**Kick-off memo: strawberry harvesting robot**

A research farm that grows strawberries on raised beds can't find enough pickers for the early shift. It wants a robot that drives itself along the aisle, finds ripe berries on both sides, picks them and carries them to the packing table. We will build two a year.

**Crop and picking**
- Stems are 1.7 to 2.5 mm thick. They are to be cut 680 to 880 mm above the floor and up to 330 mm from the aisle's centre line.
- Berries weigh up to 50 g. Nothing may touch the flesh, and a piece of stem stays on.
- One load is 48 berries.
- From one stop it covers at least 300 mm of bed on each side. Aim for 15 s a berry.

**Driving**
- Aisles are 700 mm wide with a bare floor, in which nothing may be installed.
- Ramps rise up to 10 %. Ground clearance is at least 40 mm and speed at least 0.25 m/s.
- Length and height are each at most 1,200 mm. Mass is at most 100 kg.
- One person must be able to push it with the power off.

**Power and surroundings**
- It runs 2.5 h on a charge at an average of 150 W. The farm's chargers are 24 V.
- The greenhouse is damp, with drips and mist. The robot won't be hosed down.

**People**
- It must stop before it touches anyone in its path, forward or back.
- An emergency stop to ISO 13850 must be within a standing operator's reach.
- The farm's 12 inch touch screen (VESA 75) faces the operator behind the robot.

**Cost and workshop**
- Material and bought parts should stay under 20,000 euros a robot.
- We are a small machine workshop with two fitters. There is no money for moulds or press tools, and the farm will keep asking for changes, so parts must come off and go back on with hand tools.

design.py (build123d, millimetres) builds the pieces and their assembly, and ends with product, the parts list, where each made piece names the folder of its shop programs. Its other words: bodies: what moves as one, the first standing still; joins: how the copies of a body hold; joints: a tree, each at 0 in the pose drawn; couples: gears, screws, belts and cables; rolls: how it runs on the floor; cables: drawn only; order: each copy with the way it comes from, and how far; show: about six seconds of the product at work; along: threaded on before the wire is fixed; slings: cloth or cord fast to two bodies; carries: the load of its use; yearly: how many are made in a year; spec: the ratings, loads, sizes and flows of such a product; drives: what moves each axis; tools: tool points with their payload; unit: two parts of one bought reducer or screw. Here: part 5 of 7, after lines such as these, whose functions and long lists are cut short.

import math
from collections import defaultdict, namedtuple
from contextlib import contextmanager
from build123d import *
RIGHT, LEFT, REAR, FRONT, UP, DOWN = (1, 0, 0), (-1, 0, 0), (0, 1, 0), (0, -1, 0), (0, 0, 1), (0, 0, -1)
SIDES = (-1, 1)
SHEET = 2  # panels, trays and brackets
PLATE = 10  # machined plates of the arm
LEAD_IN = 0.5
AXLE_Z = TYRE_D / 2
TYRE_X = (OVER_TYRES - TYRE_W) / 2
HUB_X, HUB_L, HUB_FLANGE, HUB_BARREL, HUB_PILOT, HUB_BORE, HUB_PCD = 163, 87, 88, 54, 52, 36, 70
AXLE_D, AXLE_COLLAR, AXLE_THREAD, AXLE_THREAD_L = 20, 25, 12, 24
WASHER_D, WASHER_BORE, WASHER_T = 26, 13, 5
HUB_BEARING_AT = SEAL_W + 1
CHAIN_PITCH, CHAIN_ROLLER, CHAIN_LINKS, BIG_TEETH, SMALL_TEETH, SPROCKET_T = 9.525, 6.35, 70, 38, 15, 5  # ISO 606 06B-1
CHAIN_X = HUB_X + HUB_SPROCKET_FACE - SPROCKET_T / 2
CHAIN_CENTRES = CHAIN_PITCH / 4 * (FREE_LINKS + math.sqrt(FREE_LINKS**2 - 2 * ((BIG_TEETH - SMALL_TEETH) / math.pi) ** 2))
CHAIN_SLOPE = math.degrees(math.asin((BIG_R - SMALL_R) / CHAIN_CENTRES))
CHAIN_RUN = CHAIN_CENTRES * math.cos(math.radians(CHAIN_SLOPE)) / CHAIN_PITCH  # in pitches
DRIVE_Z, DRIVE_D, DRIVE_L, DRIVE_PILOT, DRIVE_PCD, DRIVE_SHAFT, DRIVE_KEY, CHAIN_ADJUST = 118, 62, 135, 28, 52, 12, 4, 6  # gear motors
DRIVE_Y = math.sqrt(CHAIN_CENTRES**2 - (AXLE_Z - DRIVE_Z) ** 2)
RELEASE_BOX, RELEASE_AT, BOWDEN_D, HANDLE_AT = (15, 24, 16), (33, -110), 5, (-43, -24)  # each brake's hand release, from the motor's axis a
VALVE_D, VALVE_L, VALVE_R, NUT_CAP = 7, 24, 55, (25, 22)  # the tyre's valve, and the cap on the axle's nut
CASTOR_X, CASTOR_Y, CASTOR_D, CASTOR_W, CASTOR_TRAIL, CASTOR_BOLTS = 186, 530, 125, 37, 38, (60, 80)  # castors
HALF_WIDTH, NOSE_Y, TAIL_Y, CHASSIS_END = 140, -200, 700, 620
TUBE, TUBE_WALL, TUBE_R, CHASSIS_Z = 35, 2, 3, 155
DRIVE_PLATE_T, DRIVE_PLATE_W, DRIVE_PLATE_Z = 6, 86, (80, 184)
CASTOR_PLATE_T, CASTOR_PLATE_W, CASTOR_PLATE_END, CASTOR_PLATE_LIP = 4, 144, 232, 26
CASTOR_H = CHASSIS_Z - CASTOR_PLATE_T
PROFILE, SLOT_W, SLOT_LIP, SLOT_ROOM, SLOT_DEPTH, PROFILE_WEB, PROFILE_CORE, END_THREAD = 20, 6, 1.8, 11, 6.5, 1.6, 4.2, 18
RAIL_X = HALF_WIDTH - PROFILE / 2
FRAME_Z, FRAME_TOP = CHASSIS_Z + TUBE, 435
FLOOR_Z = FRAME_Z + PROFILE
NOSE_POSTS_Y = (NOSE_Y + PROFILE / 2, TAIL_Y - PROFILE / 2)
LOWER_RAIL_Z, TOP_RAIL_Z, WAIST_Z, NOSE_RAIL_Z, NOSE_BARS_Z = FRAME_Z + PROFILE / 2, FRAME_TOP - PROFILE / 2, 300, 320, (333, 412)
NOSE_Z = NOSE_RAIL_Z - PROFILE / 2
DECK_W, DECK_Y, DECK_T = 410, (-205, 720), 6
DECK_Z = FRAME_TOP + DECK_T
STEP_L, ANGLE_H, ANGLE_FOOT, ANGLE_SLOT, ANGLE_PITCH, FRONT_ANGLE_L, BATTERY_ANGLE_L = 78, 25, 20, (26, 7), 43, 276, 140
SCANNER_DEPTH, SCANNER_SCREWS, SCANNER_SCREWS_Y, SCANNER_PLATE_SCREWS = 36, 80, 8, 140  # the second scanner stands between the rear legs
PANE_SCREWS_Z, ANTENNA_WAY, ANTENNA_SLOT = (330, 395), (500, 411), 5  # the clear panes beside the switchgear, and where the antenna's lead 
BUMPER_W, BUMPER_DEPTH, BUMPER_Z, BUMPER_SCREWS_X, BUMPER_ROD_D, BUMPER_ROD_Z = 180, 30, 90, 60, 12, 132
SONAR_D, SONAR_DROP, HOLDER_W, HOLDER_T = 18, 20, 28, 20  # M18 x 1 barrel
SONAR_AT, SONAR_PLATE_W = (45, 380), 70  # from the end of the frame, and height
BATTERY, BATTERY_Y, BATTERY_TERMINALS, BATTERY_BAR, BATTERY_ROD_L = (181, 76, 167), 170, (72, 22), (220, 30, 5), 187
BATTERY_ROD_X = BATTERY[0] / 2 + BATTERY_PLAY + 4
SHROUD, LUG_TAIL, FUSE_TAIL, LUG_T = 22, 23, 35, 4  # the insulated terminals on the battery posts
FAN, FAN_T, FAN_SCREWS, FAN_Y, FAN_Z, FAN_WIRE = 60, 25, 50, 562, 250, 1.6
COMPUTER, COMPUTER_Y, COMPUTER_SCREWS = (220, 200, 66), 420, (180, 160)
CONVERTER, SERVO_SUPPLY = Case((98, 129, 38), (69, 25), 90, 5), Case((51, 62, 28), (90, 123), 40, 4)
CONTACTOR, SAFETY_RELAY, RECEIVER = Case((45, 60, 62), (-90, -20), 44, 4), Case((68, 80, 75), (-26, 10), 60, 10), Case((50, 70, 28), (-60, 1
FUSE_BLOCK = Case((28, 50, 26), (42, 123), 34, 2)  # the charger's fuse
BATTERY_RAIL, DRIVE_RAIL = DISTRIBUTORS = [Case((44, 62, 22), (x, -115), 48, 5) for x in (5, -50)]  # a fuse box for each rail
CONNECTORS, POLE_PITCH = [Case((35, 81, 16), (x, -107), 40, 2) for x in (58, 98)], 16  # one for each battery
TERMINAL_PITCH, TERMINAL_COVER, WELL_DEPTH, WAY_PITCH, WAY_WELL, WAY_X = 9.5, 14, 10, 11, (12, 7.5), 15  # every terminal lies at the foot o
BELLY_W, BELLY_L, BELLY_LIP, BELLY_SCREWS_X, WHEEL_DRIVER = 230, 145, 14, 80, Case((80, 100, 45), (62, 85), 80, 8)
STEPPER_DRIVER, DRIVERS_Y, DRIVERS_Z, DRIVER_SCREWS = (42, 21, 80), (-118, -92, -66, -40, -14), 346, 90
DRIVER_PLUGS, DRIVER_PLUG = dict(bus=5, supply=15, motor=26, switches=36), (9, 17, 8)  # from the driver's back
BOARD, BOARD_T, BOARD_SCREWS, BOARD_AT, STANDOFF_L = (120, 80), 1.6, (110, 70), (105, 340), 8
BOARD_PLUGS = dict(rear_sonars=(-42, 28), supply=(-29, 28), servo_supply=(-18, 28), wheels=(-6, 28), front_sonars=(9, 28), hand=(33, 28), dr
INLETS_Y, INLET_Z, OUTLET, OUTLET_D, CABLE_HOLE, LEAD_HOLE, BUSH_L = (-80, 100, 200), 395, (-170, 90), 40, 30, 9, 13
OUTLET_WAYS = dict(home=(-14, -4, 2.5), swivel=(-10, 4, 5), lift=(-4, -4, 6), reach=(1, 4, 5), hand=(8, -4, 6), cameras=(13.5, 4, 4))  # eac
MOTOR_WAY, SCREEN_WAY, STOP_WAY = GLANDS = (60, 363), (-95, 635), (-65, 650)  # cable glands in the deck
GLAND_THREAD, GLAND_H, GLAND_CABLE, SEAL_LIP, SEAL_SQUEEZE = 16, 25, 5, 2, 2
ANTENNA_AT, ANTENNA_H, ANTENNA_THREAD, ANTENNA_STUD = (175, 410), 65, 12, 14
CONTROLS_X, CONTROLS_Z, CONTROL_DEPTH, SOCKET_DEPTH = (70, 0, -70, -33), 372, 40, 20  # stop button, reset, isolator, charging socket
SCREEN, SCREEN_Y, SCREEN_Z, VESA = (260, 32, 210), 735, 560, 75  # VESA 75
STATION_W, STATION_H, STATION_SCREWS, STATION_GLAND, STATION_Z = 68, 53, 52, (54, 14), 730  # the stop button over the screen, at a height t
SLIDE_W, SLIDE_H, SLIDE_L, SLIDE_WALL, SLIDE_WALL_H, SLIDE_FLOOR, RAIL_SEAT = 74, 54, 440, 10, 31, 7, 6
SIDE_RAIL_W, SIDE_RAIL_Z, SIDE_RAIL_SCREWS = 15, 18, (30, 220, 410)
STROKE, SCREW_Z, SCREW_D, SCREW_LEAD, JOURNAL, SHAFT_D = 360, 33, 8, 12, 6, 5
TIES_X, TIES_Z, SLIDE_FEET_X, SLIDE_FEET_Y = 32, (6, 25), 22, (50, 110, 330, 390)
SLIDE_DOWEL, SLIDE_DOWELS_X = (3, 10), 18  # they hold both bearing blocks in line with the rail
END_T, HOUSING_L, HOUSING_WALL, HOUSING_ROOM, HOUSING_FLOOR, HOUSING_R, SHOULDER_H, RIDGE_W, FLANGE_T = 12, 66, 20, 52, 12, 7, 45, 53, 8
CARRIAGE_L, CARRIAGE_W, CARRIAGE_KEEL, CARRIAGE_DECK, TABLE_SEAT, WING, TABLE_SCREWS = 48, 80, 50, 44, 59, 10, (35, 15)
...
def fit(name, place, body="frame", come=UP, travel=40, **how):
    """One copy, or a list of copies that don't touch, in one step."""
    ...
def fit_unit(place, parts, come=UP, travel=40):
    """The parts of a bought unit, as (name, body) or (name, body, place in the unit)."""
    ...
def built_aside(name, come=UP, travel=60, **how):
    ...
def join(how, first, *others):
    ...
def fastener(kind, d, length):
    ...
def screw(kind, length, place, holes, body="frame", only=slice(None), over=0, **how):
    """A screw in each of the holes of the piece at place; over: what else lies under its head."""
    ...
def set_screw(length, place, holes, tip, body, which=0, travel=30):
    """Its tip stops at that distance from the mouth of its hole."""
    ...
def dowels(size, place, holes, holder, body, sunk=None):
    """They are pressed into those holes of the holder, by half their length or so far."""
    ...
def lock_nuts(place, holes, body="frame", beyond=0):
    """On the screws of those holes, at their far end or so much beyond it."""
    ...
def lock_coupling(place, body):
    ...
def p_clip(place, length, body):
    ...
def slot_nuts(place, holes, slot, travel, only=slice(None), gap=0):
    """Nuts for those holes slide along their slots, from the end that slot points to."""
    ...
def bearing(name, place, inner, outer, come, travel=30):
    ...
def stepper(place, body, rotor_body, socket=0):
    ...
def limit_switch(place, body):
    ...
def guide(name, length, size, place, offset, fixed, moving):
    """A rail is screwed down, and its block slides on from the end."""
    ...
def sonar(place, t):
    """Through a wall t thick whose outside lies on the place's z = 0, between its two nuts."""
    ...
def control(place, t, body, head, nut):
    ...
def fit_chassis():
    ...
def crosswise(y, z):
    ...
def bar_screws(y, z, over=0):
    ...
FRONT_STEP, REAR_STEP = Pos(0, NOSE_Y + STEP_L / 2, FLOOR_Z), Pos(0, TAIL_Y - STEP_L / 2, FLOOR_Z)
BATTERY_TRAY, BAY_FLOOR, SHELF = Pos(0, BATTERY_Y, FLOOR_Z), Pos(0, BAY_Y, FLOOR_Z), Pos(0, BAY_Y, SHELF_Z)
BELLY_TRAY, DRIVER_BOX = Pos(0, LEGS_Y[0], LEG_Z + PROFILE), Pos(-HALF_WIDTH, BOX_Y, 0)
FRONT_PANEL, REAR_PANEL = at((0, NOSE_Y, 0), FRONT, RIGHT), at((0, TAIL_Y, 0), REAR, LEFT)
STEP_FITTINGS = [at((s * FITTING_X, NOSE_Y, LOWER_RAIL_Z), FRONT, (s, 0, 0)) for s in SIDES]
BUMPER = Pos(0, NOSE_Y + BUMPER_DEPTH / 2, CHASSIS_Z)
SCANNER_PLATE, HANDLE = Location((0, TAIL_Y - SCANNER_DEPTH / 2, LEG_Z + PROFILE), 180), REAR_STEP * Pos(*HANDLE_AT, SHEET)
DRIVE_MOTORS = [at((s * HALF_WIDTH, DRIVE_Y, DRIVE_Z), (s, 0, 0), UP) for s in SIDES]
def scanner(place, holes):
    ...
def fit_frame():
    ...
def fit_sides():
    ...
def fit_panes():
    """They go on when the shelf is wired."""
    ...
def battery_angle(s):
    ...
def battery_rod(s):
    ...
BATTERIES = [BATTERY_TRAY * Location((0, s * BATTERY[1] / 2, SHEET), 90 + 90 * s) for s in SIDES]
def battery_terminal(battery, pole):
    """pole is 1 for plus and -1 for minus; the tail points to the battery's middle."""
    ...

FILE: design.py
def fit_batteries():
    """Each gets its fuse and leads on the bench, goes in from the right, behind the tyre, and is plugged in at the shelf; it is changed the same way."""
    for s, place in zip(SIDES, BATTERIES):
        with built_aside(f"battery {s + 2}", path=[[0, BATTERY[1], 0]] * (s < 0) + [[2 * HALF_WIDTH, 0, 0]]):
            fit("Battery", place)
            for pole, name in zip(SIDES, ("Terminal lug", "Terminal fuse")):
                fit(name, battery_terminal(place, pole))
                screw("Cap screw", 10, battery_terminal(place, pole), SHROUD_HOLES["post"])
    battery_rod(1)
    top = BATTERY_TRAY * Pos(0, 0, SHEET + BATTERY[2])
    fit("Battery bar", top, path=[[0, 22, 0], [2 * HALF_WIDTH, 0, 0]])
    fit("Lock nut M6", [top * Pos(s * BATTERY_ROD_X, 0, BATTERY_BAR[2]) for s in SIDES], travel=12)
    battery_angle(1)


def fit_floor():
    with built_aside("front step"):
        fit("Front step", FRONT_STEP)
        scanner(FRONT_STEP, FRONT_STEP_HOLES["scanner"])
    for s in SIDES:
        place = FRONT_STEP * Location((0, s * STEP_L / 2, SHEET), 90 + 90 * s)
        fit("Front angle", place)
        screw("Button screw", 10, place, FRONT_ANGLE_HOLES["rails"])
    with built_aside("battery tray"):
        tray = fit("Battery tray", BATTERY_TRAY)
        join("press", tray, *fit("Clinch nut M6", [BATTERY_TRAY * at(point, DOWN) for point in BATTERY_TRAY_HOLES["rods"].points], come=DOWN, travel=5))
    battery_rod(-1)
    battery_angle(-1)
    with built_aside("computer"):
        fit("Bay floor", BAY_FLOOR)
        fit("Computer", Pos(0, COMPUTER_Y, FLOOR_Z + SHEET))
        screw("Button screw", 8, BAY_FLOOR, BAY_FLOOR_HOLES["computer"])
    screw("Button screw", 8, BAY_FLOOR, BAY_FLOOR_HOLES["rails"])
    for place in STEP_FITTINGS:
        fit("Step fitting", place, come=FRONT)
        screw("Button screw", 8, place, STEP_FITTING_HOLES["bar"])
    fit("Bumper bracket", BUMPER, come=DOWN)
    fit("Washer M5", [BUMPER * at(point, DOWN) for point in BUMPER_BRACKET_HOLES["bar"].points], come=DOWN, travel=5)
    screw("Cap screw", 45, BUMPER, BUMPER_BRACKET_HOLES["bar"], over=M5_WASHER_T)
    holder = Pos(0, NOSE_Y + BUMPER_DEPTH / 2, BUMPER_ROD_Z)
    with built_aside("front sonar", FRONT):
        fit("Bumper rod", holder * at((-BUMPER_ROD_L / 2, 0, 0), RIGHT))
        fit("Sonar holder", holder, come=RIGHT, travel=BUMPER_ROD_L / 2 + HOLDER_W)
        set_screw(4, holder, SONAR_HOLDER_HOLES["lock"], (HOLDER_T - BUMPER_ROD_D) / 2, "frame")
        sonar(holder * at((0, -HOLDER_T / 2, -SONAR_DROP), FRONT, UP) * Rot(0, 0, 30), HOLDER_T)
    for end in ("left", "right"):
        screw("Cap screw", 12, BUMPER, BUMPER_BRACKET_HOLES[end])


def fit_noses():
    for end, y, name in zip(SIDES, NOSE_POSTS_Y, ("front", "rear")):
        with built_aside(name + " nose", (0, end, 0)):
            fit("Cross member", [crosswise(y, z) for z in NOSE_BARS_Z])
            if end < 0:
                for k in (0, 1, 2, 3):
                    slot_nuts(FRONT_PANEL, FRONT_PANEL_HOLES["fittings"], (SIDES[k // 2], 0, 0), 70, slice(k, k + 1))
                for k, s in enumerate(SIDES):
                    slot_nuts(FRONT_PANEL, FRONT_PANEL_HOLES["foot"], (s, 0, 0), 50, slice(k, k + 1))
            fit("Nose post", [Pos(s * RAIL_X, y, NOSE_Z) for s in SIDES])
            if end < 0:
                slot_nuts(FRONT_PANEL, FRONT_PANEL_HOLES["edges"], UP, 80)
            for s in SIDES:
                fit("Sonar plate", at((s * HALF_WIDTH + SHEET * (s + end) / 2, y + end * PROFILE / 2, 0), (-end, 0, 0), (0, -end, 0)), come=(s, 0, 0))
            for z in NOSE_BARS_Z:
                bar_screws(y, z, SHEET)
        for s in SIDES:
            sonar(at((s * (HALF_WIDTH + SHEET), y + end * (PROFILE / 2 - SONAR_AT[0]), SONAR_AT[1]), (s, 0, 0), UP), SHEET)
    fit("Front panel", FRONT_PANEL, come=FRONT)
    screw("Button screw", 35, FRONT_PANEL, PANEL_SCREWS, only=slice(0, None, 2))
    for name in ("edges", "foot"):
        screw("Button screw", 8, FRONT_PANEL, FRONT_PANEL_HOLES[name])
    for name, holes in (("Left fitting", LEFT_FITTING_HOLES), ("Right fitting", RIGHT_FITTING_HOLES)):
        place = FRONT_PANEL * Pos(0, 0, SHEET)
        fit(name, place, come=FRONT)
        screw("Button screw", 35, place, holes["frame"])
        screw("Button screw", 10, place, holes["panel"])
    with built_aside("rear panel", REAR):
        fit("Rear panel", REAR_PANEL)
        for x, parts in zip(CONTROLS_X, (("Stop button", "Stop head", "Panel nut M22"), ("Reset button", None, "Panel nut M16"), ("Isolator", "Isolator knob", "Panel nut M22"),
                                         ("Charging socket", None, "Panel nut M16"))):
            control(REAR_PANEL * Pos(x, CONTROLS_Z, SHEET), SHEET, *parts)
    screw("Button screw", 35, REAR_PANEL, PANEL_SCREWS)


def fit_drive(s, side):
    wheel, motor, out = side + " wheel", side + " motor", (s, 0, 0)
    axle = at((s * HALF_WIDTH, 0, AXLE_Z), out, REAR)
    join("press", f"Axle block-{(s + 3) // 2}", fit("Stub axle", axle, come=out, travel=TUBE + AXLE_THREAD_L + 2))
    fit("Axle washer", axle * at((0, 0, -TUBE), DOWN), come=(-s, 0, 0), travel=AXLE_THREAD_L + 2)
    fit("Lock nut M12", axle * at((0, 0, -TUBE - WASHER_T), DOWN), come=(-s, 0, 0), travel=AXLE_THREAD_L)
    chain = at((s * CHAIN_X, 0, AXLE_Z), RIGHT, (0, DRIVE_Y, DRIVE_Z - AXLE_Z))
    outward = Rot(90 - 90 * s, 0, 0)
    big = chain * Rot(0, 0, 90 - CHAIN_SLOPE) * outward
    small = chain * Location((CHAIN_CENTRES, 0, 0), 90 - CHAIN_SLOPE - (-CHAIN_RUN % 1 + SMALL_TEETH // 2) * 360 / SMALL_TEETH) * outward
    case = DRIVE_MOTORS[s > 0]
    names = [register("Drive motor", case, "frame"), register("Drive shaft", small * Pos(0, 0, HALF_WIDTH - CHAIN_X), motor)]
    step(names, None, None, path=[[-3 * s, 0, 0], [0, 0, -80]])
    slots = clear(5, DRIVE_PLATE_T, DOWN, circle_of(DRIVE_PCD, 4, DRIVE_PLATE_T, 45))
    fit("Washer M5", [case * Pos(*point) for point in slots.points], come=out, travel=5)
    screw("Hex bolt", 16, case, slots, over=M5_WASHER_T)
    fit("Motor sprocket", small, motor, out, 30)
    set_screw(6, small, MOTOR_SPROCKET_HOLES["lock"], SPROCKET_HUB / 2 - KEY_TOP, motor, travel=60)
    hub, guard = big * Pos(0, 0, HUB_X - CHAIN_X), axle * Rot(0, 0, -s * CHAIN_DIP)
    fit("Guard back", guard, come=out, travel=AXLE_END + AXLE_THREAD_L)
    with built_aside(side + " hub", out, 110):
        shell = fit("Wheel hub", hub, wheel)
        inner = bearing("6004", hub * Pos(0, 0, HUB_BEARING_AT), "frame", wheel, (-s, 0, 0))
        seal = fit("Lip seal", hub, wheel, (-s, 0, 0), 10)
        fit("Hub spacer", hub * Pos(0, 0, HUB_BEARING_AT + HUB_SEAT_W), come=out, travel=70)
        outer = bearing("6004", hub * Pos(0, 0, HUB_L - HUB_SEAT_W), "frame", wheel, out)
        join("press", shell, inner[1], outer[1], seal)
        fit("Wheel sprocket", big * Pos(0, 0, -SPROCKET_T / 2), wheel, (-s, 0, 0), 10)
        screw("Cap screw", 16, big * Pos(0, 0, -SPROCKET_T / 2), WHEEL_SPROCKET_HOLES["hub"], wheel)
    fit("Axle washer", hub * Pos(0, 0, HUB_L), come=out, travel=AXLE_THREAD_L + 2)
    nut = hub * Pos(0, 0, HUB_L + WASHER_T)
    join("press", fit("Lock nut M12", nut, come=out, travel=AXLE_THREAD_L), fit("Nut cap", nut, come=out, travel=NUT_CAP[1]))
    fit("Roller chain", chain, in_place="wound")
    fit("Guard cover", guard, come=out, travel=AXLE_END + AXLE_THREAD_L)
    screw("Button screw", 40, guard, GUARD_HOLES["plate"])
    screw("Button screw", 35, guard, GUARD_HOLES["tie"])
    lock_nuts(guard, GUARD_HOLES["tie"], beyond=-GUARD_BACK_Z)
    rim = hub * Pos(0, 0, TYRE_X - HUB_X)
    fit_unit(rim, [("Rim", wheel), ("Tyre", wheel)], out, 100)
    screw("Hex bolt", 16, rim, RIM_HOLES["hub"], wheel)
    top, fork, roller = Pos(s * CASTOR_X, CASTOR_Y, CASTOR_H), side + " castor", side + " castor wheel"
    on_axle = at((0, CASTOR_TRAIL, CASTOR_AXLE_Z), RIGHT)
    fit_unit(top, [("Castor top", "frame"), ("Castor fork", fork), ("Castor rim", roller, on_axle), ("Castor tyre", roller, on_axle)], DOWN)
    for t in SIDES:
        bolts = [top * at(point, DOWN) for point in CASTOR_TOP_HOLES["bolts"].points if point[0] * t > 0]
        fit(fastener("Hex bolt", 8, 20), bolts, path=[[0, 0, -21], [25 * t, 0, 0], [0, 0, -100]])
    fit("Lock nut M8", [top * Pos(x, y, CASTOR_PLATE_T) for x, y in corners(*CASTOR_BOLTS)], travel=15)


DECK, STORE = Pos(0, 0, FRAME_TOP), Pos(0, STORE_Y, DECK_Z)


def fit_deck():
    with built_aside("deck", UP, 120):
        deck = fit("Deck", DECK)
        fit_unit(STORE * Pos(0, 0, -DECK_T), [("Store motor", "frame"), ("Store shaft", "store")], DOWN)
        screw("Flat screw", 10, DECK, DECK_HOLES["store_motor"])
        with built_aside("store base"):
            base = fit("Store base", STORE)
            lower, upper = [bearing("6004", STORE * Pos(0, 0, z), "store", "frame", come) for z, come in zip(STORE_BEARINGS_Z, (DOWN, UP))]
            join("press", base, lower[1], upper[1])
            join("press", fit("Store spindle", STORE, "store"), lower[0], upper[0])
            fit("Circlip", STORE * Pos(0, 0, GROOVE_Z[0]), "store", DOWN, 8)
        screw("Cap screw", 16, DECK, DECK_HOLES["store"])
        fit("Cable gland", [Pos(*xy, DECK_Z) for xy in GLANDS], travel=12)
        join("press", deck, fit("Outlet seal", DECK * Pos(*OUTLET), travel=12))
        fit("Antenna", Pos(*ANTENNA_AT, DECK_Z), travel=ANTENNA_STUD + 2)
        fit("Panel nut M12", DECK * at((*ANTENNA_AT, 0), DOWN), come=DOWN, travel=ANTENNA_STUD)
    screw("Flat screw", 40, DECK, DECK_HOLES["posts"])

def fit_slide(body, place, pose, fixed, name, socket):
    """A screw slide from its rail onward; its body is already in place."""
    moving, turning = name, name + " screw"
    along, back, up = way(place, REAR), way(place, FRONT), way(place, UP)
    axis = lambda y, x=RIGHT: place * at((0, y, SCREW_Z), REAR, x)
    join("press", body, fit("Lead bush", place * Pos(SLIDE_FEET_X, SLIDE_L / 2, SLIDE_FLOOR - BUSH_L), fixed, up))
    for end in ("start_dowels", "end_dowels"):
        dowels(SLIDE_DOWEL, place, SLIDE_BODY_HOLES[end], body, fixed)
    strip = place * at((SLIDE_W / 2, 0, SIDE_RAIL_Z), RIGHT, REAR)
    fit("Side rail", strip, fixed, way(strip, UP), 10)
    screw("Flat screw", 8, strip, SIDE_RAIL_HOLES["body"], fixed)
    guide("Long rail", RAIL_L, LONG_BLOCK, place * Pos(0, SLIDE_L / 2, RAIL_SEAT), pose - SLIDE_L / 2, fixed, moving)
    for y, turn in zip(SLIDE_SWITCHES_Y, (-90, 90)):
        limit_switch(place * Location((SLIDE_SWITCH_X, y, SLIDE_FLOOR), turn), fixed)
    carriage, nut = place * Pos(0, pose, 0), axis(pose - CARRIAGE_L / 2)
    with built_aside(name + " spindle", up):
        fit("Slide carriage", carriage, moving)
        spindle = fit_unit(HERE, [("Ball screw", turning, axis(SLIDE_L, UP)), ("Ball nut", moving, nut)], back, SLIDE_L + SCREW_END - pose + CARRIAGE_L)[0]
        screw("Button screw", 10, nut, BALL_NUT_HOLES["flange"], moving)
    screw("Cap screw", 25, carriage, SLIDE_CARRIAGE_HOLES["block"], moving)
    housing, retainer = place * Pos(0, SLIDE_L, 0), place * at((0, SLIDE_L, SCREW_Z), FRONT, RIGHT)
    with built_aside(name + " housing", along):
        shell = fit("Bearing housing", housing, fixed)
        for k in (1, 0):
            bearing("626", axis(SLIDE_L + k * SCREW_BEARING_W), turning, fixed, back)
        fit("Bearing retainer", retainer, fixed, back)
        screw("Button screw", 6, retainer, BEARING_RETAINER_HOLES["screws"], fixed)
        join("glue", shell, *fit("Slide buffer", [housing * at((s * BUFFER_AT[0], 0, BUFFER_AT[1]), FRONT) for s in SIDES], fixed, back))
    fit("Screw lock nut", axis(SLIDE_L + SCREW_FIXED_L), turning, along)
    if name == "lift":
        fit_unit(axis(SLIDE_L + HOUSING_WALL), [("Brake", fixed), ("Brake disc", turning, Rot(0, 0, -90))], along)
        screw("Cap screw", 20, axis(SLIDE_L + HOUSING_WALL), BRAKE_HOLES["screws"], fixed)
    coupling = axis(SLIDE_L + SCREW_END - COUPLING_HUB - 2, UP)
    fit("Coupling", coupling, turning, along)
    flange = place * Pos(0, SLIDE_L + HOUSING_L, 0)
    with built_aside(name + " motor", along, MOTOR_SHAFT_L + 2):
        fit("Motor flange", flange, fixed)
        stepper(flange * at((0, FLANGE_T, SCREW_Z), FRONT, UP), fixed, turning, socket)
        screw("Cap screw", 8, flange, MOTOR_FLANGE_HOLES["motor"], fixed)
    screw("Cap screw", 90, flange, MOTOR_FLANGE_HOLES["ties"], fixed)
    lock_coupling(coupling, turning)
    with built_aside(name + " end", back):
        block = fit("End block", place, fixed)
        rings = bearing("626", axis(-1 - SCREW_BEARING_W), turning, fixed, along)
        join("glue", block, *fit("Slide buffer", [place * at((s * BUFFER_AT[0], 0, BUFFER_AT[1]), REAR) for s in SIDES], fixed, along))
        if name == "traverse":
            join("press", block, fit("End plug", place * at((0, -END_T, SCREW_Z), FRONT), fixed, back, 10))
    join("press", spindle, rings[0])
    screw("Cap screw", 20, place, END_BLOCK_HOLES["ties"], fixed)
    fit("Slide cover", place, fixed, up)
    screw("Button screw", 6, place, SLIDE_COVER_HOLES["ends"], fixed)


TRAVERSE, CRADLE = Pos(TRAVERSE_X, TRAVERSE_Y, DECK_Z), Pos(0, SWIVEL_Y, DECK_Z + BLOCK_H)
STAGE = CRADLE * Pos(0, 0, PLATE)
WORM = STAGE * at((0, WORM_Y, WORM_Z), RIGHT, REAR)
MAST_PLATE, LIFT = Pos(0, SWIVEL_Y, MAST_PLATE_Z), at((MAST_X, SWIVEL_Y, MAST_Z + END_T), LEFT, FRONT)
MAST_BOX, SLIP_RING = Pos(MAST_X + BRACE_T, SWIVEL_Y, JUNCTION_Z), Pos(0, SWIVEL_Y, MAST_Z)
NETWORK_SWITCH = SLIP_RING * Pos(*NETWORK_AT)


def fit_traverse():
    channel = fit("Slide body", TRAVERSE)
    screw("Cap screw", 12, TRAVERSE, SLIDE_BODY_HOLES["feet"])
    fit_slide(channel, TRAVERSE, TRAVERSE_POSE, "frame", "traverse", 180)
    guide("Long rail", RAIL_L, LONG_BLOCK, Pos(GUIDE_X, TRAVERSE_Y + SLIDE_L / 2, DECK_Z), TRAVERSE_POSE - SLIDE_L / 2, "frame", "traverse")
    body = "traverse"
    dowels(STAGE_DOWEL, CRADLE, CRADLE_HOLES["dowels"], fit("Cradle", CRADLE, body), body)
    screw("Cap screw", 8, CRADLE, CRADLE_HOLES["block"], body)
    hanger = CRADLE * at((0, CRADLE_Y[1], 0), REAR, LEFT)
    fit("Cable hanger", hanger, body, REAR)
    screw("Cap screw", 12, hanger, CABLE_HANGER_HOLES["cradle"], body)
    fit("Drop plate", STAGE * Pos(DROP_X, 0, 0), body)
    table = Pos(0, SWIVEL_Y, DECK_Z + TABLE_SEAT)
    fit("Traverse table", table, body)
    screw("Cap screw", 12, table, TRAVERSE_TABLE_HOLES["carriage"], body)
    screw("Cap screw", 45, table, TRAVERSE_TABLE_HOLES["drop"], body)
    fit("Chain bracket", STAGE, body)
    screw("Cap screw", 12, STAGE, CHAIN_BRACKET_HOLES["cradle"], body)
    ends = [("Traverse chain end", on, Pos(0, run, z)) for on, run, z in zip(("frame", body), BIG_CHAIN_RUNS, (-BIG_CHAIN_R, BIG_CHAIN_R - BIG_CHAIN[1]))]
    fit_unit(Pos(BIG_CHAIN_X, BIG_CHAIN_BOW, DECK_Z + BIG_CHAIN_R), [("Traverse chain", "frame"), *ends], LEFT, 70)
    screw("Flat screw", 10, DECK, DECK_HOLES["chain"])
    screw("Cap screw", 6, STAGE, CHAIN_BRACKET_HOLES["chain"], body)


def fit_swivel():
    body, seat, hub = "traverse", STAGE * Pos(0, 0, -RING_SEAT), STAGE * Pos(0, 0, WHEEL_Z + WHEEL_T)
    fit_unit(seat, [("Swivel outer ring", body), ("Swivel inner ring", "swivel")])
    screw("Cap screw", 18, seat, OUTER_RING_HOLES["screws"], body)
    fit("Worm wheel", seat * Pos(0, 0, RING_H), "swivel")
    with built_aside("swivel hub"):
        dowels(STAGE_DOWEL, hub, SWIVEL_HUB_HOLES["dowel"], fit("Swivel hub", hub, "swivel"), "swivel")
    screw("Cap screw", 35, hub, SWIVEL_HUB_HOLES["ring"], "swivel")
    with built_aside("swivel housing"):
        dowels(SWIVEL_STOP, STAGE, SWIVEL_HOUSING_HOLES["stop"], fit("Swivel housing", STAGE, body), body, PLATE)
    screw("Cap screw", 45, STAGE, SWIVEL_HOUSING_HOLES["feet"], body)
    worm = fit("Worm", WORM, "worm", LEFT, STAGE_W + 10)
    open_groups[-1][-1].update(lead=WORM_LEAD, at=spot(WORM))
    fit("Worm shim", WORM * Pos(0, 0, WORM_SHIM_AT), "worm", RIGHT, 15)
    for z, come in ((-STAGE_W / 2, LEFT), (WORM_SHOULDER, RIGHT)):
        join("press", worm, bearing("6000", WORM * Pos(0, 0, z), "worm", body, come)[0])
    cap, adapter = WORM * Pos(0, 0, STAGE_W / 2), STAGE * at((-STAGE_W / 2, WORM_Y, WORM_Z), LEFT, FRONT)
    fit("Worm cap", cap, body, RIGHT, 15)
    screw("Cap screw", 10, cap, WORM_CAP_HOLES["ears"], body)
    coupling = adapter * at((0, 0, 1), UP, REAR)
    fit("Coupling", coupling, "worm", LEFT, 15)
    with built_aside("swivel motor", LEFT, 40):
        fit("Motor adapter", adapter, body)
        stepper(adapter * at((0, 0, ADAPTER_L), DOWN, REAR), body, "worm")
        screw("Cap screw", 35, adapter, MOTOR_ADAPTER_HOLES["motor"], body)
    screw("Cap screw", 16, adapter, MOTOR_ADAPTER_HOLES["ears"], body)
    lock_coupling(coupling, "worm")
    limit_switch(STAGE * at(SWIVEL_HOUSING_HOLES["switch"].points[0], LEFT, FRONT), body)


def fit_mast():
    body = "swivel"
    with built_aside("mast", UP, 60):
        fit("Mast brace", Pos(MAST_X + BRACE_T / 2, SWIVEL_Y, MAST_Z), body)
        channel = fit("Slide body", LIFT, body, LEFT)
        screw("Cap screw", 16, LIFT, SLIDE_BODY_HOLES["feet"], body, slice(4))
        fit_slide(channel, LIFT, LIFT_POSE, body, "lift", -90)
        fit("Mast plate", MAST_PLATE, body, DOWN)
        fit("Chain post", Pos(CHAIN_POST_X, SMALL_CHAIN_Y, MAST_Z), body)
        for name, length in (("mast", 12), ("brace", 16), ("post", 16)):
            screw("Cap screw", length, MAST_PLATE, MAST_PLATE_HOLES[name], body)
    screw("Cap screw", 50, MAST_PLATE, MAST_PLATE_HOLES["ring"], body)
    set_screw(10, MAST_PLATE, MAST_PLATE_HOLES["target"], MAST_Z - DECK_Z - CRADLE_TOP - STAGE_H - SWITCH_GAP, body)  # steel mark for the home switch
    fit_unit(SLIP_RING, [("Slip ring", body), ("Slip ring rotor", "traverse")], travel=80)  # its tails go first, down the hub's bore, and are drawn out through the hanger
    screw("Cap screw", 10, SLIP_RING, SLIP_RING_HOLES["ears"], body)
    with built_aside("junction box", RIGHT):
        box = fit("Junction box", MAST_BOX, body)
        for name, z, come in (("Top entry", JUNCTION[2] / 2 - JUNCTION_WALL, UP), ("Bottom entry", -JUNCTION[2] / 2, DOWN)):
            join("press", box, fit(name, MAST_BOX * Pos(0, 0, z), body, come, 8))
    fit("Terminal strip", MAST_BOX, body, RIGHT, 60)
    screw("Cap screw", 20, MAST_BOX, STRIP_HOLES["brace"], body)
    fit("Junction lid", MAST_BOX, body, RIGHT, 10)
    screw("Button screw", 10, MAST_BOX, JUNCTION_LID_HOLES["box"], body)
    fit("Ethernet switch", NETWORK_SWITCH, body)
    screw("Cap screw", 10, NETWORK_SWITCH, NETWORK_HOLES["ears"], body)
    fit("Network plug", [NETWORK_SWITCH * Pos(*port) for port in PORTS], body, travel=PORT_L + 2)


ANGLE, BEAM = Pos(ANGLE_X, ANGLE_Y, ANGLE_Z[0]), Pos(BEAM_X, BEAM_Y, BEAM_Z)
SADDLE, ARM_PLATE = Pos(BEAM_X, 0, SADDLE_Z), at((BEAM_X, SADDLE_Y[0], WRIST_Z), FRONT, RIGHT)
WRIST, HAND = Pos(WRIST_X, WRIST_Y, WRIST_Z), Pos(HAND_X, WRIST_Y, WRIST_Z)
CAMERA_SHELF_AT, EYE = Pos(SHELF_BACK, CAMERA_SHELF_Y, ANGLE_Z[1]), HAND * at((NECK_END, EYE_Y, HAND_Z[0] - SHEET), DOWN, RIGHT)
CABLE_POST = CAMERA_SHELF_AT * Pos(0, 0, CAMERA_SHELF[2])
HOSE_CLIPS = CABLE_POST * at((-PLATE / 2, CABLE_POST_Y[0], CABLE_POST_H), FRONT, DOWN), SADDLE * at((*SADDLE_CLIP, SADDLE_T), UP, REAR)


def camera(place, body):
    fit_unit(place, [("Camera", body), ("Lens", body, at((-CAMERA_L, 0, CAMERA_W / 2), LEFT))], way(place, UP))


def fit_head():
    body = "lift"
    fit("Lift angle", ANGLE, body, LEFT, 90)
    screw("Cap screw", 16, ANGLE, LIFT_ANGLE_HOLES["carriage"], body)
    chain = at((SMALL_CHAIN_X, SMALL_CHAIN_Y, SMALL_CHAIN_BOW), RIGHT, REAR) * Rot(0, 0, 180)
    ends = [("Lift chain end", on, Location((0, run, s * SMALL_CHAIN_R), (0, 90 + 90 * s, 0))) for on, run, s in zip((body, "swivel"), SMALL_CHAIN_RUNS, SIDES)]
    fit_unit(chain, [("Lift chain", "swivel"), *ends], REAR)
    screw("Cap screw", 14, ANGLE, LIFT_ANGLE_HOLES["chain"], body)
    screw("Cap screw", 16, Pos(CHAIN_POST_X, SMALL_CHAIN_Y, MAST_Z), CHAIN_POST_HOLES["chain"], "swivel")
    shelf = CAMERA_SHELF_AT
    with built_aside("stereo head", LEFT):
        fit("Camera shelf", shelf, body)
        for s in SIDES:
            camera(shelf * Pos(CAMERA_X - SHELF_BACK, s * CAMERA_BASE / 2, CAMERA_SHELF[2]), body)
        screw("Cap screw", 10, shelf, CAMERA_SHELF_HOLES["cameras"], body)
        fit("Lamp", shelf * Pos(LAMP_X, 0, 0), body, DOWN)
        screw("Cap screw", 10, shelf, CAMERA_SHELF_HOLES["lamp"], body)
    with built_aside("cable post"):
        fit("Cable post", CABLE_POST, body)
        p_clip(HOSE_CLIPS[0], 20, body)
        lock_nuts(CABLE_POST, CABLE_POST_HOLES["clip"], body)
    screw("Cap screw", 20, CABLE_POST, CABLE_POST_HOLES["shelf"], body)
    with built_aside("reach beam", FRONT):
        fit("Reach beam", BEAM, body)
        guide("Reach rail", REACH_RAIL_L, SHORT_BLOCK, BEAM * Rot(0, 0, 90), 0, body, "reach")
        rack = BEAM * Pos(0, -(BEAM_T + RACK_T) / 2, -BEAM_H)
        fit("Rack", rack, body, FRONT)
        screw("Cap screw", 16, rack, RACK_HOLES["beam"], body)
        for s in SIDES:
            limit_switch(BEAM * at((s * BEAM_SWITCH_X, BEAM_T / 2, -SWITCH[1] / 2), REAR, (s, 0, 0)), body)
            stop = BEAM * at((s * BEAM_L / 2, 0, 0), (s, 0, 0), (0, s, 0))
            with built_aside(f"beam stop {s + 2}", (s, 0, 0)):
                plate = fit("Beam stop", stop, body)
                join("glue", plate, fit("Buffer", stop * at((0, BEAM_STOP_H - BUFFER / 2 - LEAD_IN, 0), DOWN), body, (-s, 0, 0)))
            screw("Cap screw", 10, stop, BEAM_STOP_HOLES["beam"], body)
    screw("Cap screw", 16, BEAM, REACH_BEAM_HOLES["angle"], body)


def fit_hand():
    body = "wrist"
    shell = fit("Hand body", HAND, body)
    servo = HAND * at((0, 0, FINGER_SERVO_Z), DOWN, RIGHT)
    fit_unit(servo, [("Finger servo", body), ("Finger servo output", "finger pinion")])
    screw("Cap screw", 6, servo, ear_holes(FINGER_SERVO)["ears"], body)
    pinion = HAND * Pos(0, 0, FINGER_PINION_Z[0])
    fit("Finger pinion", pinion, "finger pinion", DOWN)
    screw("Cap screw", 8, pinion, clear(2, FINGER_SOCKET, UP, [(0, 0, 0)]), "finger pinion")
    sliders = [HAND, HAND * Rot(0, 0, 180)]
    for place, finger in zip(sliders, ("blade finger", "anvil finger")):
        with built_aside(finger + " slider", DOWN, 40):
            slider = fit("Slider", place, finger)
            for y, inward in ((SLIDER_Y[1], FRONT), (SLIDER_TIP, REAR)):
                bush = place * at((GUIDE_ROD_X, y, GUIDE_ROD_Z), inward)
                join("press", slider, fit("Rod bush", bush, finger, way(bush, DOWN), 8))
    join("press", shell, *fit("Guide rod", [HAND * at(point, REAR) for point in HAND_BODY_HOLES["rods"].points], body, FRONT, HAND_W + 1))
    for s, finger, tool, holes, length in ((1, "blade finger", "Blade", BLADE_HOLES, 4), (-1, "anvil finger", "Anvil", ANVIL_HOLES, 6)):
        place, top = HAND * Rot(90 - 90 * s, 0, 0), HAND * Pos(0, 0, FINGER_T / 2)
        with built_aside(finger, DOWN):
            plate = fit("Finger", place, finger)
            join("glue", plate, fit("Finger pad", place * at((0, JAW_Y, 0), FRONT, RIGHT), finger, (0, -s, 0), 5))
            for holes_up, sunk in ((FINGER_HOLES["heel_dowels"], None), (FINGER_HOLES["jaw_dowels"], FINGER_T)):
                dowels(FINGER_DOWEL, HAND, holes_up._replace(points=[(x, s * y, z) for x, y, z in holes_up.points]), plate, finger, sunk)
            fit(tool, top, finger)
            screw("Cap screw", length, top, holes["finger"], finger)
        screw("Cap screw", 10, HAND, clear(3, FINGER_T, UP, [(0, s * SLIDER_MIDDLE, -FINGER_T / 2)]), finger)
    fit("Stem fork", HAND, body, DOWN)
    screw("Button screw", 6, HAND, STEM_FORK_HOLES["hand"], body)


def fit_reach():
    body = "reach"
    fit("Saddle", SADDLE, body)
    screw("Cap screw", 8, SADDLE, SADDLE_HOLES["block"], body)
    for k in range(2):  # steel marks for the limit switches
        set_screw(20, SADDLE, SADDLE_HOLES["targets"], BLOCK_H + SADDLE_T - SWITCH_GAP, body, k)
    p_clip(HOSE_CLIPS[1], 8, body)
    with built_aside("arm", FRONT, 60):
        with built_aside("wrist"):
            housing = fit("Wrist housing", WRIST, body)
            pair = [bearing(name, WRIST * at((x, 0, 0), RIGHT), "wrist", body, LEFT, WRIST_TAIL + 5) for name, x in list(zip(WRIST_BEARINGS, WRIST_BEARINGS_X))[::-1]]
            shaft = WRIST * at((-SNOUT_L, 0, 0), LEFT, DOWN)
            spindle = fit("Wrist shaft", shaft, "wrist", LEFT)
            servo = at((WRIST_SERVO_X, WRIST_Y, WRIST_Z), LEFT, DOWN)
            fit_unit(servo, [("Wrist servo", body), ("Wrist servo output", "wrist")], RIGHT)
            join("press", housing, *[rings[1] for rings in pair])
            join("glue", spindle, *[rings[0] for rings in pair])
            screw("Cap screw", 8, servo, ear_holes(WRIST_SERVO)["ears"], body)
            screw("Cap screw", 8, shaft, counterbored(3, WRIST_NOSE - WRIST_SPLINE_END, DOWN, [(0, 0, WRIST_NOSE)], WRIST_NOSE - WRIST_SPLINE_END - WRIST_WEB), "wrist")
            with built_aside("hand", LEFT):
                fit_hand()
            set_screw(4, HAND, HAND_BODY_HOLES["lock"], -HAND_Z[0] - WRIST_FLAT, "wrist")
            plate = HAND * Pos(0, 0, HAND_Z[0] - SHEET)
            with built_aside("stem camera", DOWN):
                fit("Camera plate", plate, "wrist")
                camera(EYE, "wrist")
                screw("Flat screw", 6, plate, CAMERA_PLATE_HOLES["camera"], "wrist")
            screw("Button screw", 6, plate, CAMERA_PLATE_HOLES["neck"], "wrist")
        fit("Arm plate", ARM_PLATE, body, REAR)
        screw("Cap screw", 12, ARM_PLATE, ARM_PLATE_HOLES["wrist"], body)
        stepper(ARM_PLATE * at((0, 0, SADDLE_T), DOWN, FRONT), body, "reach pinion")
        screw("Cap screw", 12, ARM_PLATE, ARM_PLATE_HOLES["motor"], body)
        pinion = ARM_PLATE * at((0, 0, -1), DOWN, FRONT)
        fit("Reach pinion", pinion, "reach pinion", REAR, 20)
        set_screw(5, pinion, REACH_PINION_HOLES["lock"], PINION_HUB / 2 - SHAFT_FLAT, "reach pinion")
    screw("Cap screw", 16, ARM_PLATE, ARM_PLATE_HOLES["saddle"], body)

MOTION_BOARD = DRIVER_BOX * at((-STANDOFF_L, *BOARD_AT), LEFT, FRONT)


def fit_driver_box():
    with built_aside("driver box", LEFT):
        box = fit("Driver box", DRIVER_BOX)
        join("press", box, *fit("Standoff", [DRIVER_BOX * at(point, LEFT) for point in DRIVER_BOX_HOLES["standoffs"].points], come=RIGHT, travel=10))
        join("press", box, *fit("Clinch nut M3", [DRIVER_BOX * at(point, RIGHT) for point in DRIVER_BOX_HOLES["lid"].points], come=RIGHT, travel=5))
        for y in DRIVERS_Y:
            place = DRIVER_BOX * at((-STANDOFF_L, y, DRIVERS_Z), LEFT, UP)
            fit("Stepper driver", place, come=LEFT, travel=70)
            screw("Button screw", 6, place, STEPPER_DRIVER_HOLES["feet"])
        fit("Box grommet", [DRIVER_BOX * at(point, LEFT) for point in DRIVER_BOX_HOLES["inlets"].points], come=RIGHT, travel=8)
        fit("Motion board", MOTION_BOARD, come=LEFT, travel=70)
        screw("Cap screw", 6, MOTION_BOARD, MOTION_BOARD_HOLES["posts"])
    for name in ("top_rail", "waist"):
        screw("Button screw", 8, DRIVER_BOX, DRIVER_BOX_HOLES[name])
    fit("Box lid", DRIVER_BOX, come=LEFT, travel=70)
    screw("Button screw", 6, DRIVER_BOX, BOX_LID_HOLES["box"])


STATION, LEAF_STANDOFF = at((0, SCREEN_Y, STATION_Z), REAR, LEFT), SHEET + LEAF_T


def fit_store():
    body, stand = "store", Pos(0, SCREEN_Y, DECK_Z)
    fit("Screen stand", stand)
    screw("Cap screw", 10, stand, SCREEN_STAND_HOLES["deck"])
    fit("Screen", Pos(0, SCREEN_Y, SCREEN_Z), come=REAR)
    screw("Button screw", 14, stand, SCREEN_STAND_HOLES["screen"])
    fit_unit(STATION, [("Stop station", "frame"), ("Station head", "frame", Pos(0, 0, STATION_H))], REAR)
    screw("Cap screw", 12, STATION, STATION_HOLES["stand"])
    rings = []
    for k, z in enumerate(TIERS_Z):
        segment, tier, backing = [Pos(0, STORE_Y, z - under) for under in (SEGMENT_L, 0, LEAF_STANDOFF)]
        with built_aside(f"segment {k + 1}"):
            dowels(STACK_DOWEL, segment, POST_SEGMENT_HOLES["dowel"], fit("Post segment", segment, body), body, STACK_DOWEL[1] + STACK_PLAY)
        with built_aside(f"tier {k + 1}"):
            join("press", fit("Leaf backing", backing, body), *fit("Leaf standoff", [backing * Pos(*xy) for xy in LEAF_POSTS], body, DOWN, 8))
            rings.append(fit("Leaf ring", tier * Pos(0, 0, -LEAF_T), body))
            fit("Store disc", tier, body)
            screw("Cap screw", 6, tier, STORE_DISC_HOLES["leaves"], body)
    fit("Tie rod", STORE * Pos(0, 0, SPINDLE_TOP + PILOT_L - ROD_THREAD + TIE_ROD_L), body, travel=TIE_ROD_L)
    fit("Store cap", Pos(0, STORE_Y, TIERS_Z[-1] + SHEET), body, travel=60)
    fit("Eye nut", Pos(0, STORE_Y, TIERS_Z[-1] + SHEET + CAP_H), body)
    for tier, turn in ((0, 180), (2, 300)):
        x, y = polar(STEM_R, turn)
        join("clamp", rings[tier], fit("Strawberry", Pos(x, STORE_Y + y, TIERS_Z[tier]), body, (*polar(1, turn), 0)))


def fit_robot():
    fit_chassis()
    fit_frame()
    fit_floor()
    fit_sides()
    fit_noses()
    fit_deck()
    for s, side in zip(SIDES, ("left", "right")):
        fit_drive(s, side)
    fit_traverse()
    fit_swivel()
    fit_mast()
    fit_head()
    fit_reach()
    fit_driver_box()
    fit_store()
    fit_batteries()
    fit_panes()


def copies(name, piece):
    return [place * piece for place in places[name]]


fit_robot()


# ---------------------------------------------------------------- Cables: corner to corner, with bends of over three diameters

BEND, RED = 3.2, {"finish": "#a02020 rubber"}
BATTERY_WAYS, DRIVE_WAYS = ("feed", "drives", "converter", "relay", "board"), ("feed", "servos", "steppers", "left wheel", "right wheel")
RELAY_TERMINALS = ("stop", "upper stop", "contactor", "radio", "rear scanner", "release", "reset", "front scanner", "socket", "supply")
SHAFT_Y = 270  # cables climb in the gap between the batteries and the shelf
CHAIN_LANES = dict(left_switch=(3, 5.5), lamp=(0, 5.5), right_switch=(-3, 5.5), near_eye=(3, 2.5), far_eye=(-3, 2.5), hose=(0, -3))  # in the lift chain: outward, and to the rear
HOSE_LEADS = dict(reach=polar(2, 0), wrist=polar(2.5, 104), finger=polar(2.5, 180), stem_eye=polar(2.5, 256))  # from the hose's middle
EYES = dict(stem_eye=(-28, 92, 736), near_eye=(-23, 104, 728), far_eye=(-34, 110, 729))  # on the Ethernet switch, after its uplink; where each lead turns toward the chain


def cable(d, *route, finish="black rubber"):
    """The route is points, with a body's name where the cable passes on to that body; a fourth number is the radius of that bend."""
    body, stops = "frame", []
    for item in route:
        if isinstance(item, str):
            body = item
        else:
            stops.append((body, Vector(*item[:3]), item[3] if len(item) > 3 else BEND * d))
    ways = [(b[1] - a[1]).normalized() for a, b in zip(stops, stops[1:])]
    through = [(*stops[0][:2], ways[0])]
    for (body, corner, radius), before, after in zip(stops[1:], ways, ways[1:]):
        run = radius * math.tan(math.radians(before.get_angle(after)) / 2)
        through += [(body, corner - before * run, before), (body, corner + after * run, after)]
    through.append((*stops[-1][:2], ways[-1]))
    apart = [point for last, point in zip([None] + through, through) if not last or (point[1] - last[1]).length > 0.5]
    return {"d": d, "finish": finish, "through": [[body, [round(v, 2) for v in point], [round(v, 3) for v in heading]] for body, point, heading in apart]}


def beside(route, offset):
    """The route of a lead that starts at that offset from the middle of a hose, and keeps its place in it round every bend."""
    stops, offset, lead = [Vector(*item[:3]) for item in route if not isinstance(item, str)], Vector(offset), []
    ways = [(b - a).normalized() for a, b in zip(stops, stops[1:])]
    turns = iter(zip(stops, ways[:1] + ways, ways + ways[-1:]))
    for item in route:
        if isinstance(item, str):
            lead.append(item)
            continue
        corner, before, after = next(turns)
        mitre, inward = (before + after).normalized(), after - before * after.dot(before)
        point = corner + offset - before * (offset.dot(mitre) / before.dot(mitre))
        lead.append((*point, *[radius - offset.dot(inward.normalized()) for radius in item[3:]]))
        offset -= mitre * (2 * offset.dot(mitre))
    return lead


def level(point, z):
    return (*point[:2], z)


def hop(d, start, end, z, **look):
    """From one terminal up to a height, across, and down on another."""
    return cable(d, start, level(start, z), level(end, z), end, **look)


def shelf_terminal(case, k):
    return spot(SHELF * Pos(*case.at, SHEET), terminals(case)[k])


def relay_terminal(name):
    return shelf_terminal(SAFETY_RELAY, RELAY_TERMINALS.index(name))


def fuse_way(rail, name, pole=1):
    """The plus terminal of a way of that rail's fuse box, or with -1 its minus terminal."""
    k = (BATTERY_WAYS if rail is BATTERY_RAIL else DRIVE_WAYS).index(name)
    return spot(SHELF * Pos(*rail.at, SHEET), (pole * WAY_X, way_y(k), rail.size[2] - WELL_DEPTH))


def connector_pole(k, pole, end):
    """At the front (-1) or the rear (1) of a battery's connector."""
    case = CONNECTORS[k]
    return spot(SHELF * Pos(*case.at, SHEET), (pole * POLE_PITCH / 2, end * case.size[1] / 2, case.size[2] / 2))


def along_y(point, y):
    return (point[0], y, point[2])


def to_control(k, dx=0, dz=0, z=None):
    """The last points of a cable that comes level, or from a height, to the back of a device in the rear panel."""
    back = spot(REAR_PANEL, (CONTROLS_X[k] - dx, CONTROLS_Z + dz, SHEET - (CONTROL_DEPTH if k < 3 else SOCKET_DEPTH)))
    return [(back[0], 600, z), along_y(back, 640), back] if z else [back]


def wheel_terminal(side, k):
    return spot(BELLY_TRAY * Location((*WHEEL_DRIVERS[side > 0].at, SHEET), 180), terminals(WHEEL_DRIVER)[k])


def driver_plug(axis, plug, dx=0, dy=0):
    """On top of that axis' stepper driver."""
    y = DRIVERS_Y[("store", "traverse", "swivel", "lift", "reach").index(axis)]
    return spot(DRIVER_BOX, (dx - STANDOFF_L - DRIVER_PLUGS[plug], y + dy, DRIVERS_Z + STEPPER_DRIVER[2] / 2))


def board_plug(name):
    """The last two points of a cable that ends on the motion board."""
    return [spot(MOTION_BOARD, (*BOARD_PLUGS[name], z)) for z in (34, BOARD_T)]


def inlet(k, dy, dz, x=-182, before=-104):
    """Through a grommet into the driver box."""
    return [(before, INLETS_Y[k] + dy, INLET_Z + dz), (x, INLETS_Y[k] + dy, INLET_Z + dz)]


def traverse_chain(name, z, y):
    """From a height in the driver box up through the seal, over into the chain and round its bow; it leaves the moving end and turns at y."""
    x, rise = [centre + aside for centre, aside in zip(OUTLET, OUTLET_WAYS[name])]
    low, bow = DECK_Z + BIG_CHAIN[1] / 2, BIG_CHAIN_R - BIG_CHAIN[1] / 2
    return [(x, rise, z), (x, rise, low + 22), (x, 28, low), (x, BIG_CHAIN_BOW - bow, low, bow), (x, BIG_CHAIN_BOW - bow, low + 2 * bow, bow), "traverse", (x, y, low + 2 * bow)]


def under_swivel(k, name, z, *start):
    """Through the traverse chain and the hanger, and up through the cradle's window into the slip ring's rotor."""
    y, under, rotor = 162 + 7 * k, DECK_Z + BLOCK_H - HANGER_DROP, spot(SLIP_RING, (TAILS_X[k], 0, COLLECTOR_Z[0] - COLLECTOR_HEAD))
    return cable(OUTLET_WAYS[name][2], *start, *traverse_chain(name, z, y), (TAILS_X[k], y, under), level(rotor, under), rotor)


def strip_terminal(name, side=1):
    """On the terminal strip's top, or with -1 its underside, in line with the cable's hole in the entry."""
    return spot(MAST_BOX, (*(TOP_WAYS if side > 0 else BOTTOM_WAYS)[name][:2], side * STRIP[2] / 2))


def network_plug(k):
    return spot(NETWORK_SWITCH, (*PORTS[k][:2], NETWORK[2] + PLUG_L))


def out_of_box(name, z=700):
    """The first points of a lead that leaves the mast's junction box upward; a camera's comes over the box from the Ethernet switch."""
    if name in EYES:
        plug = network_plug(1 + list(EYES).index(name))
        return ["swivel", plug, level(plug, z), EYES[name]]
    return ["swivel", strip_terminal(name), level(strip_terminal(name), z)]


def lift_chain(name, z, y):
    """Up into the chain and round its bow; it leaves the moving end downward, and turns to the rear at z as far as y."""
    out, back = CHAIN_LANES[name]
    bow, lane, bend = SMALL_CHAIN_R - SMALL_CHAIN[1] / 2 + out, SMALL_CHAIN_Y + back, [HOSE_BEND] * (name == "hose")
    (rising, falling), top = [SMALL_CHAIN_X + s * bow for s in (1, -1)], SMALL_CHAIN_BOW + bow
    return [(rising, lane, SMALL_CHAIN_ENDS[1] - 2 * CHAIN_END_L), (rising, lane, top, bow), (falling, lane, top, bow), "lift", (falling, lane, z, *bend), (falling, y, z, *bend)]


def switch_lead(place, k):
    """From the back of a slide to its limit switch."""
    y, s = SLIDE_L / 2 + 1.5 * SIDES[k], SIDES[k]
    return [(*spot(place, (SLIDE_FEET_X, y, SLIDE_FLOOR + 6.5)), 8), spot(place, (SLIDE_FEET_X, SLIDE_SWITCHES_Y[k] - SWITCH_TAIL * s, SLIDE_FLOOR + 6.5))]


def pack_cables():
    """The single cores from the batteries to the two fuse boxes, and the charger's."""
    cables, bend = [], 5 * BEND
    for k, pole, z, y in ((0, -1, 428, SHAFT_Y + 5), (0, 1, 428, SHAFT_Y + 5), (1, -1, 419, SHAFT_Y - 14), (1, 1, 419, SHAFT_Y - 7)):
        start, plug = spot(battery_terminal(BATTERIES[k], pole), (16, 0, SHROUD)), connector_pole(k, pole, -1)
        cables.append(cable(5, start, level(start, z), (plug[0], y, z), along_y(plug, y), plug, **(RED if pole > 0 else {})))
    link, (plus, minus) = [connector_pole(0, -1, 1), connector_pole(1, 1, 1)], [connector_pole(0, 1, 1), connector_pole(1, -1, 1)]
    rising = lambda pole, z: [pole, along_y(pole, pole[1] + bend), (pole[0], pole[1] + bend, z)]
    feed, minus_feed, fused = fuse_way(BATTERY_RAIL, "feed"), fuse_way(BATTERY_RAIL, "feed", -1), [shelf_terminal(FUSE_BLOCK, k) for k in range(2)]
    charger_minus = (minus_feed[0] + 4.5, *minus_feed[1:])
    return cables + [
        cable(5, link[0], *[along_y(pole, pole[1] + bend + 6) for pole in link], link[1], **RED),
        cable(5, *rising(plus, CONTROLS_Z + 6), *to_control(2, -5, 6), **RED),
        cable(5, feed, level(feed, 362), (82, 440, 362), (82, 500, CONTROLS_Z), *to_control(2, 5), **RED),
        cable(5, *rising(minus, 354), level(minus_feed, 354), minus_feed),
        hop(5, fuse_way(BATTERY_RAIL, "drives"), shelf_terminal(CONTACTOR, 3), 388, **RED),
        hop(5, shelf_terminal(CONTACTOR, 2), fuse_way(DRIVE_RAIL, "feed"), 398, **RED),
        hop(5, fuse_way(BATTERY_RAIL, "drives", -1), fuse_way(DRIVE_RAIL, "feed", -1), 346),
        cable(4, fused[1], level(fused[1], CONTROLS_Z - 2), (65, 620, CONTROLS_Z - 2), *to_control(2, -5, -2), **RED),
        cable(3, fused[0], level(fused[0], CONTROLS_Z), *to_control(3, 4), **RED),
        cable(3, *to_control(3, -4, -2), (29, 600, CONTROLS_Z - 2), (29, 520, CONTROLS_Z - 2), (14, 495, 362), (14, 390, 362), level(charger_minus, 362), charger_minus)]


def supply_cables():
    front, rear, out = COMPUTER_Y - COMPUTER[1] / 2, COMPUTER_Y + COMPUTER[1] / 2, shelf_terminal(CONVERTER, 4)
    (mouth, lane), servos, board, steppers = BOARD_PLUGS["usb"], shelf_terminal(SERVO_SUPPLY, 3), fuse_way(BATTERY_RAIL, "board"), fuse_way(DRIVE_RAIL, "steppers")
    usb = [spot(MOTION_BOARD, (mouth + ahead, lane, z)) for ahead, z in ((-90, 44), (28, 44), (28, 9), (0, 9))]
    leaving, driver = lambda name, z: [relay_terminal(name), level(relay_terminal(name), z)], driver_plug("reach", "supply", dy=4)
    scanner_back, contact = NOSE_Y + (STEP_L + SCANNER_DEPTH) / 2, spot(HANDLE, (8, 0, 6 - CONTROL_DEPTH))
    return [
        hop(4, fuse_way(BATTERY_RAIL, "converter"), shelf_terminal(CONVERTER, 0), 370),
        hop(3, fuse_way(BATTERY_RAIL, "relay"), relay_terminal("supply"), 406),
        hop(4, fuse_way(DRIVE_RAIL, "servos"), shelf_terminal(SERVO_SUPPLY, 0), 396),
        cable(3, *leaving("contactor", 408), level(shelf_terminal(CONTACTOR, 0), 408), shelf_terminal(CONTACTOR, 0)),
        cable(4, *leaving("stop", 396), *to_control(0, z=396)),
        cable(3, *leaving("reset", 398), (-30, 580, 398), *to_control(1, z=398)),
        cable(3, *leaving("socket", 402), (33, 490, 402), *to_control(3, 0, 4, 402)),
        hop(3, relay_terminal("radio"), shelf_terminal(RECEIVER, 1), 404),
        cable(3, shelf_terminal(RECEIVER, 0), level(shelf_terminal(RECEIVER, 0), 392), (-50, ANTENNA_WAY[0], 392), (50, ANTENNA_WAY[0], 392), (100, *ANTENNA_WAY), (160, *ANTENNA_WAY), (*ANTENNA_AT, ANTENNA_WAY[1]), (*ANTENNA_AT, DECK_Z - ANTENNA_STUD)),
        cable(4, *leaving("front scanner", 404), (-22, SHAFT_Y + 9, 404), (-22, SHAFT_Y + 9, 250), (-113, SHAFT_Y + 9, 250), (-113, -80, 250), (-12, -80, 244), (-12, scanner_back, 244)),
        cable(4, *leaving("rear scanner", 412), (-22, 651, 412), (-22, 651, 140), (-22, 625, 115), (-22, 625, 86), (-22, TAIL_Y - SCANNER_DEPTH, 86)),
        cable(3, *leaving("release", 406), (-34, 590, 406), (-14, 652, 406), (-14, 652, contact[2] + 18), (-14, *contact[1:]), contact),
        cable(GLAND_CABLE, *leaving("upper stop", 411), (*STOP_WAY, 411), (*STOP_WAY, 492), (-80, 722, 492), (-80, 722, 680), spot(STATION, (80, 0, STATION_GLAND[1])), spot(STATION, (STATION_GLAND[0], 0, STATION_GLAND[1]))),
        cable(5, out, level(out, 368), (32, SHAFT_Y, 368), (32, SHAFT_Y, 240), (32, front, 240)),
        *[cable(3, (s * COMPUTER[0] / 2, rear - 30, FAN_Z), (s * RAIL_X, rear - 30, FAN_Z), (s * RAIL_X, FAN_Y - FAN / 2, FAN_Z)) for s in SIDES],
        cable(GLAND_CABLE, (SCREEN_WAY[0], rear, 260), (*SCREEN_WAY, 260), (*SCREEN_WAY, 486), (SCREEN_WAY[0], SCREEN_Y, 486)),
        cable(3, (-106, front, 244), (-106, -70, 244), (0, -70, 244), (0, scanner_back, 244)),
        cable(3, (-106, front, 255), (-106, SHAFT_Y, 255), (-114, SHAFT_Y - 10, INLET_Z - 7), *inlet(2, 2, -9, -193, -114), *usb),
        cable(3, board, level(board, 411), (-104, 262, 411), *inlet(2, 4, 6), *board_plug("supply")),
        cable(5, servos, level(servos, 421), (-10, 380, 421), (-92, 256, 419), *inlet(2, -3, 6, before=-92), *board_plug("servo_supply")),
        cable(6, steppers, level(steppers, 380), (-114, 290, 420), (-114, 170, 411), *inlet(1, 3, 7, driver[0], -114), level(driver, 408), driver, **RED)]


def wheel_cables():
    cables = []
    for s, name, x in zip(SIDES, DRIVE_WAYS[3:], (-57, 10)):
        feed, supply, motor = fuse_way(DRIVE_RAIL, name), wheel_terminal(s, 3), wheel_terminal(s, 7 * (s > 0))
        cables += [cable(6, feed, level(feed, 350), (x, SHAFT_Y, 350), (x, SHAFT_Y, 144), level(supply, 144), supply),
                   cable(8, motor, level(motor, 134), (motor[0], 290, 134), (motor[0], 250, DRIVE_Z), (motor[0], DRIVE_Y + 30, DRIVE_Z))]
    bus, link = wheel_terminal(-1, 6), (wheel_terminal(-1, 5), wheel_terminal(1, 2))
    return cables + [cable(3, *board_plug("wheels")[::-1], *inlet(2, -3, -4, -172, -102)[::-1], (-102, 256, INLET_Z - 4), (-95, 262, 132), level(bus, 132), bus),
                     cable(3, link[0], level(link[0], 128), (-40, 432, 128), (40, 432, 128), level(link[1], 128), link[1])]


def bowden_cables():
    """From the handle on the rear step, under the chassis to each brake's release."""
    cables, bend = [], 10 * BOWDEN_D
    for s, motor in zip(SIDES, DRIVE_MOTORS):
        start, box = spot(HANDLE, (s * (BOWDEN_D / 2 + 1), 0, -CONTROL_DEPTH)), spot(motor, (RELEASE_AT[0], 0, RELEASE_AT[1]))
        cables.append(cable(BOWDEN_D, start, (*level(start, start[2] - bend - 4), bend), (start[0], 560, start[2] - bend - 4, bend), (*along_y(box, 470), bend), along_y(box, box[1] + RELEASE_BOX[1] / 2)))
    return cables


def sonar_cables():
    inner, z, (front, rear) = HALF_WIDTH + SHEET + SONAR_NUT_H + 5 - SONAR_L, SONAR_AT[1], (NOSE_Y + SONAR_AT[0], TAIL_Y - SONAR_AT[0])
    low = (0, NOSE_Y + (BUMPER_DEPTH - HOLDER_T) / 2 - SONAR_NUT_H - 5 + SONAR_L, BUMPER_ROD_Z - SONAR_DROP)
    return [
        cable(3, low, (0, -90, low[2]), (10, -90, 215), (10, -90, z - 4), (70, front, z - 4), (inner, front, z - 4)),
        cable(3, (inner, front, z + 4), (-inner, front, z + 4)),
        cable(3, (-inner, front, z - 4), (-80, front, z - 4), (-116, 40, INLET_Z - 3), *inlet(2, -9, -1, before=-116), *board_plug("front_sonars")),
        cable(3, (inner, rear - 4, z + 5), (85, rear - 4, z + 5), (70, rear - 10, z + 14), (-70, rear - 10, z + 14), (-85, rear - 4, z + 5), (-inner, rear - 4, z + 5)),
        cable(3, (-inner, rear - 4, z - 4), (-85, rear - 4, z - 4), (-116, 540, INLET_Z), *inlet(2, 9, 1, before=-116), *board_plug("rear_sonars"))]
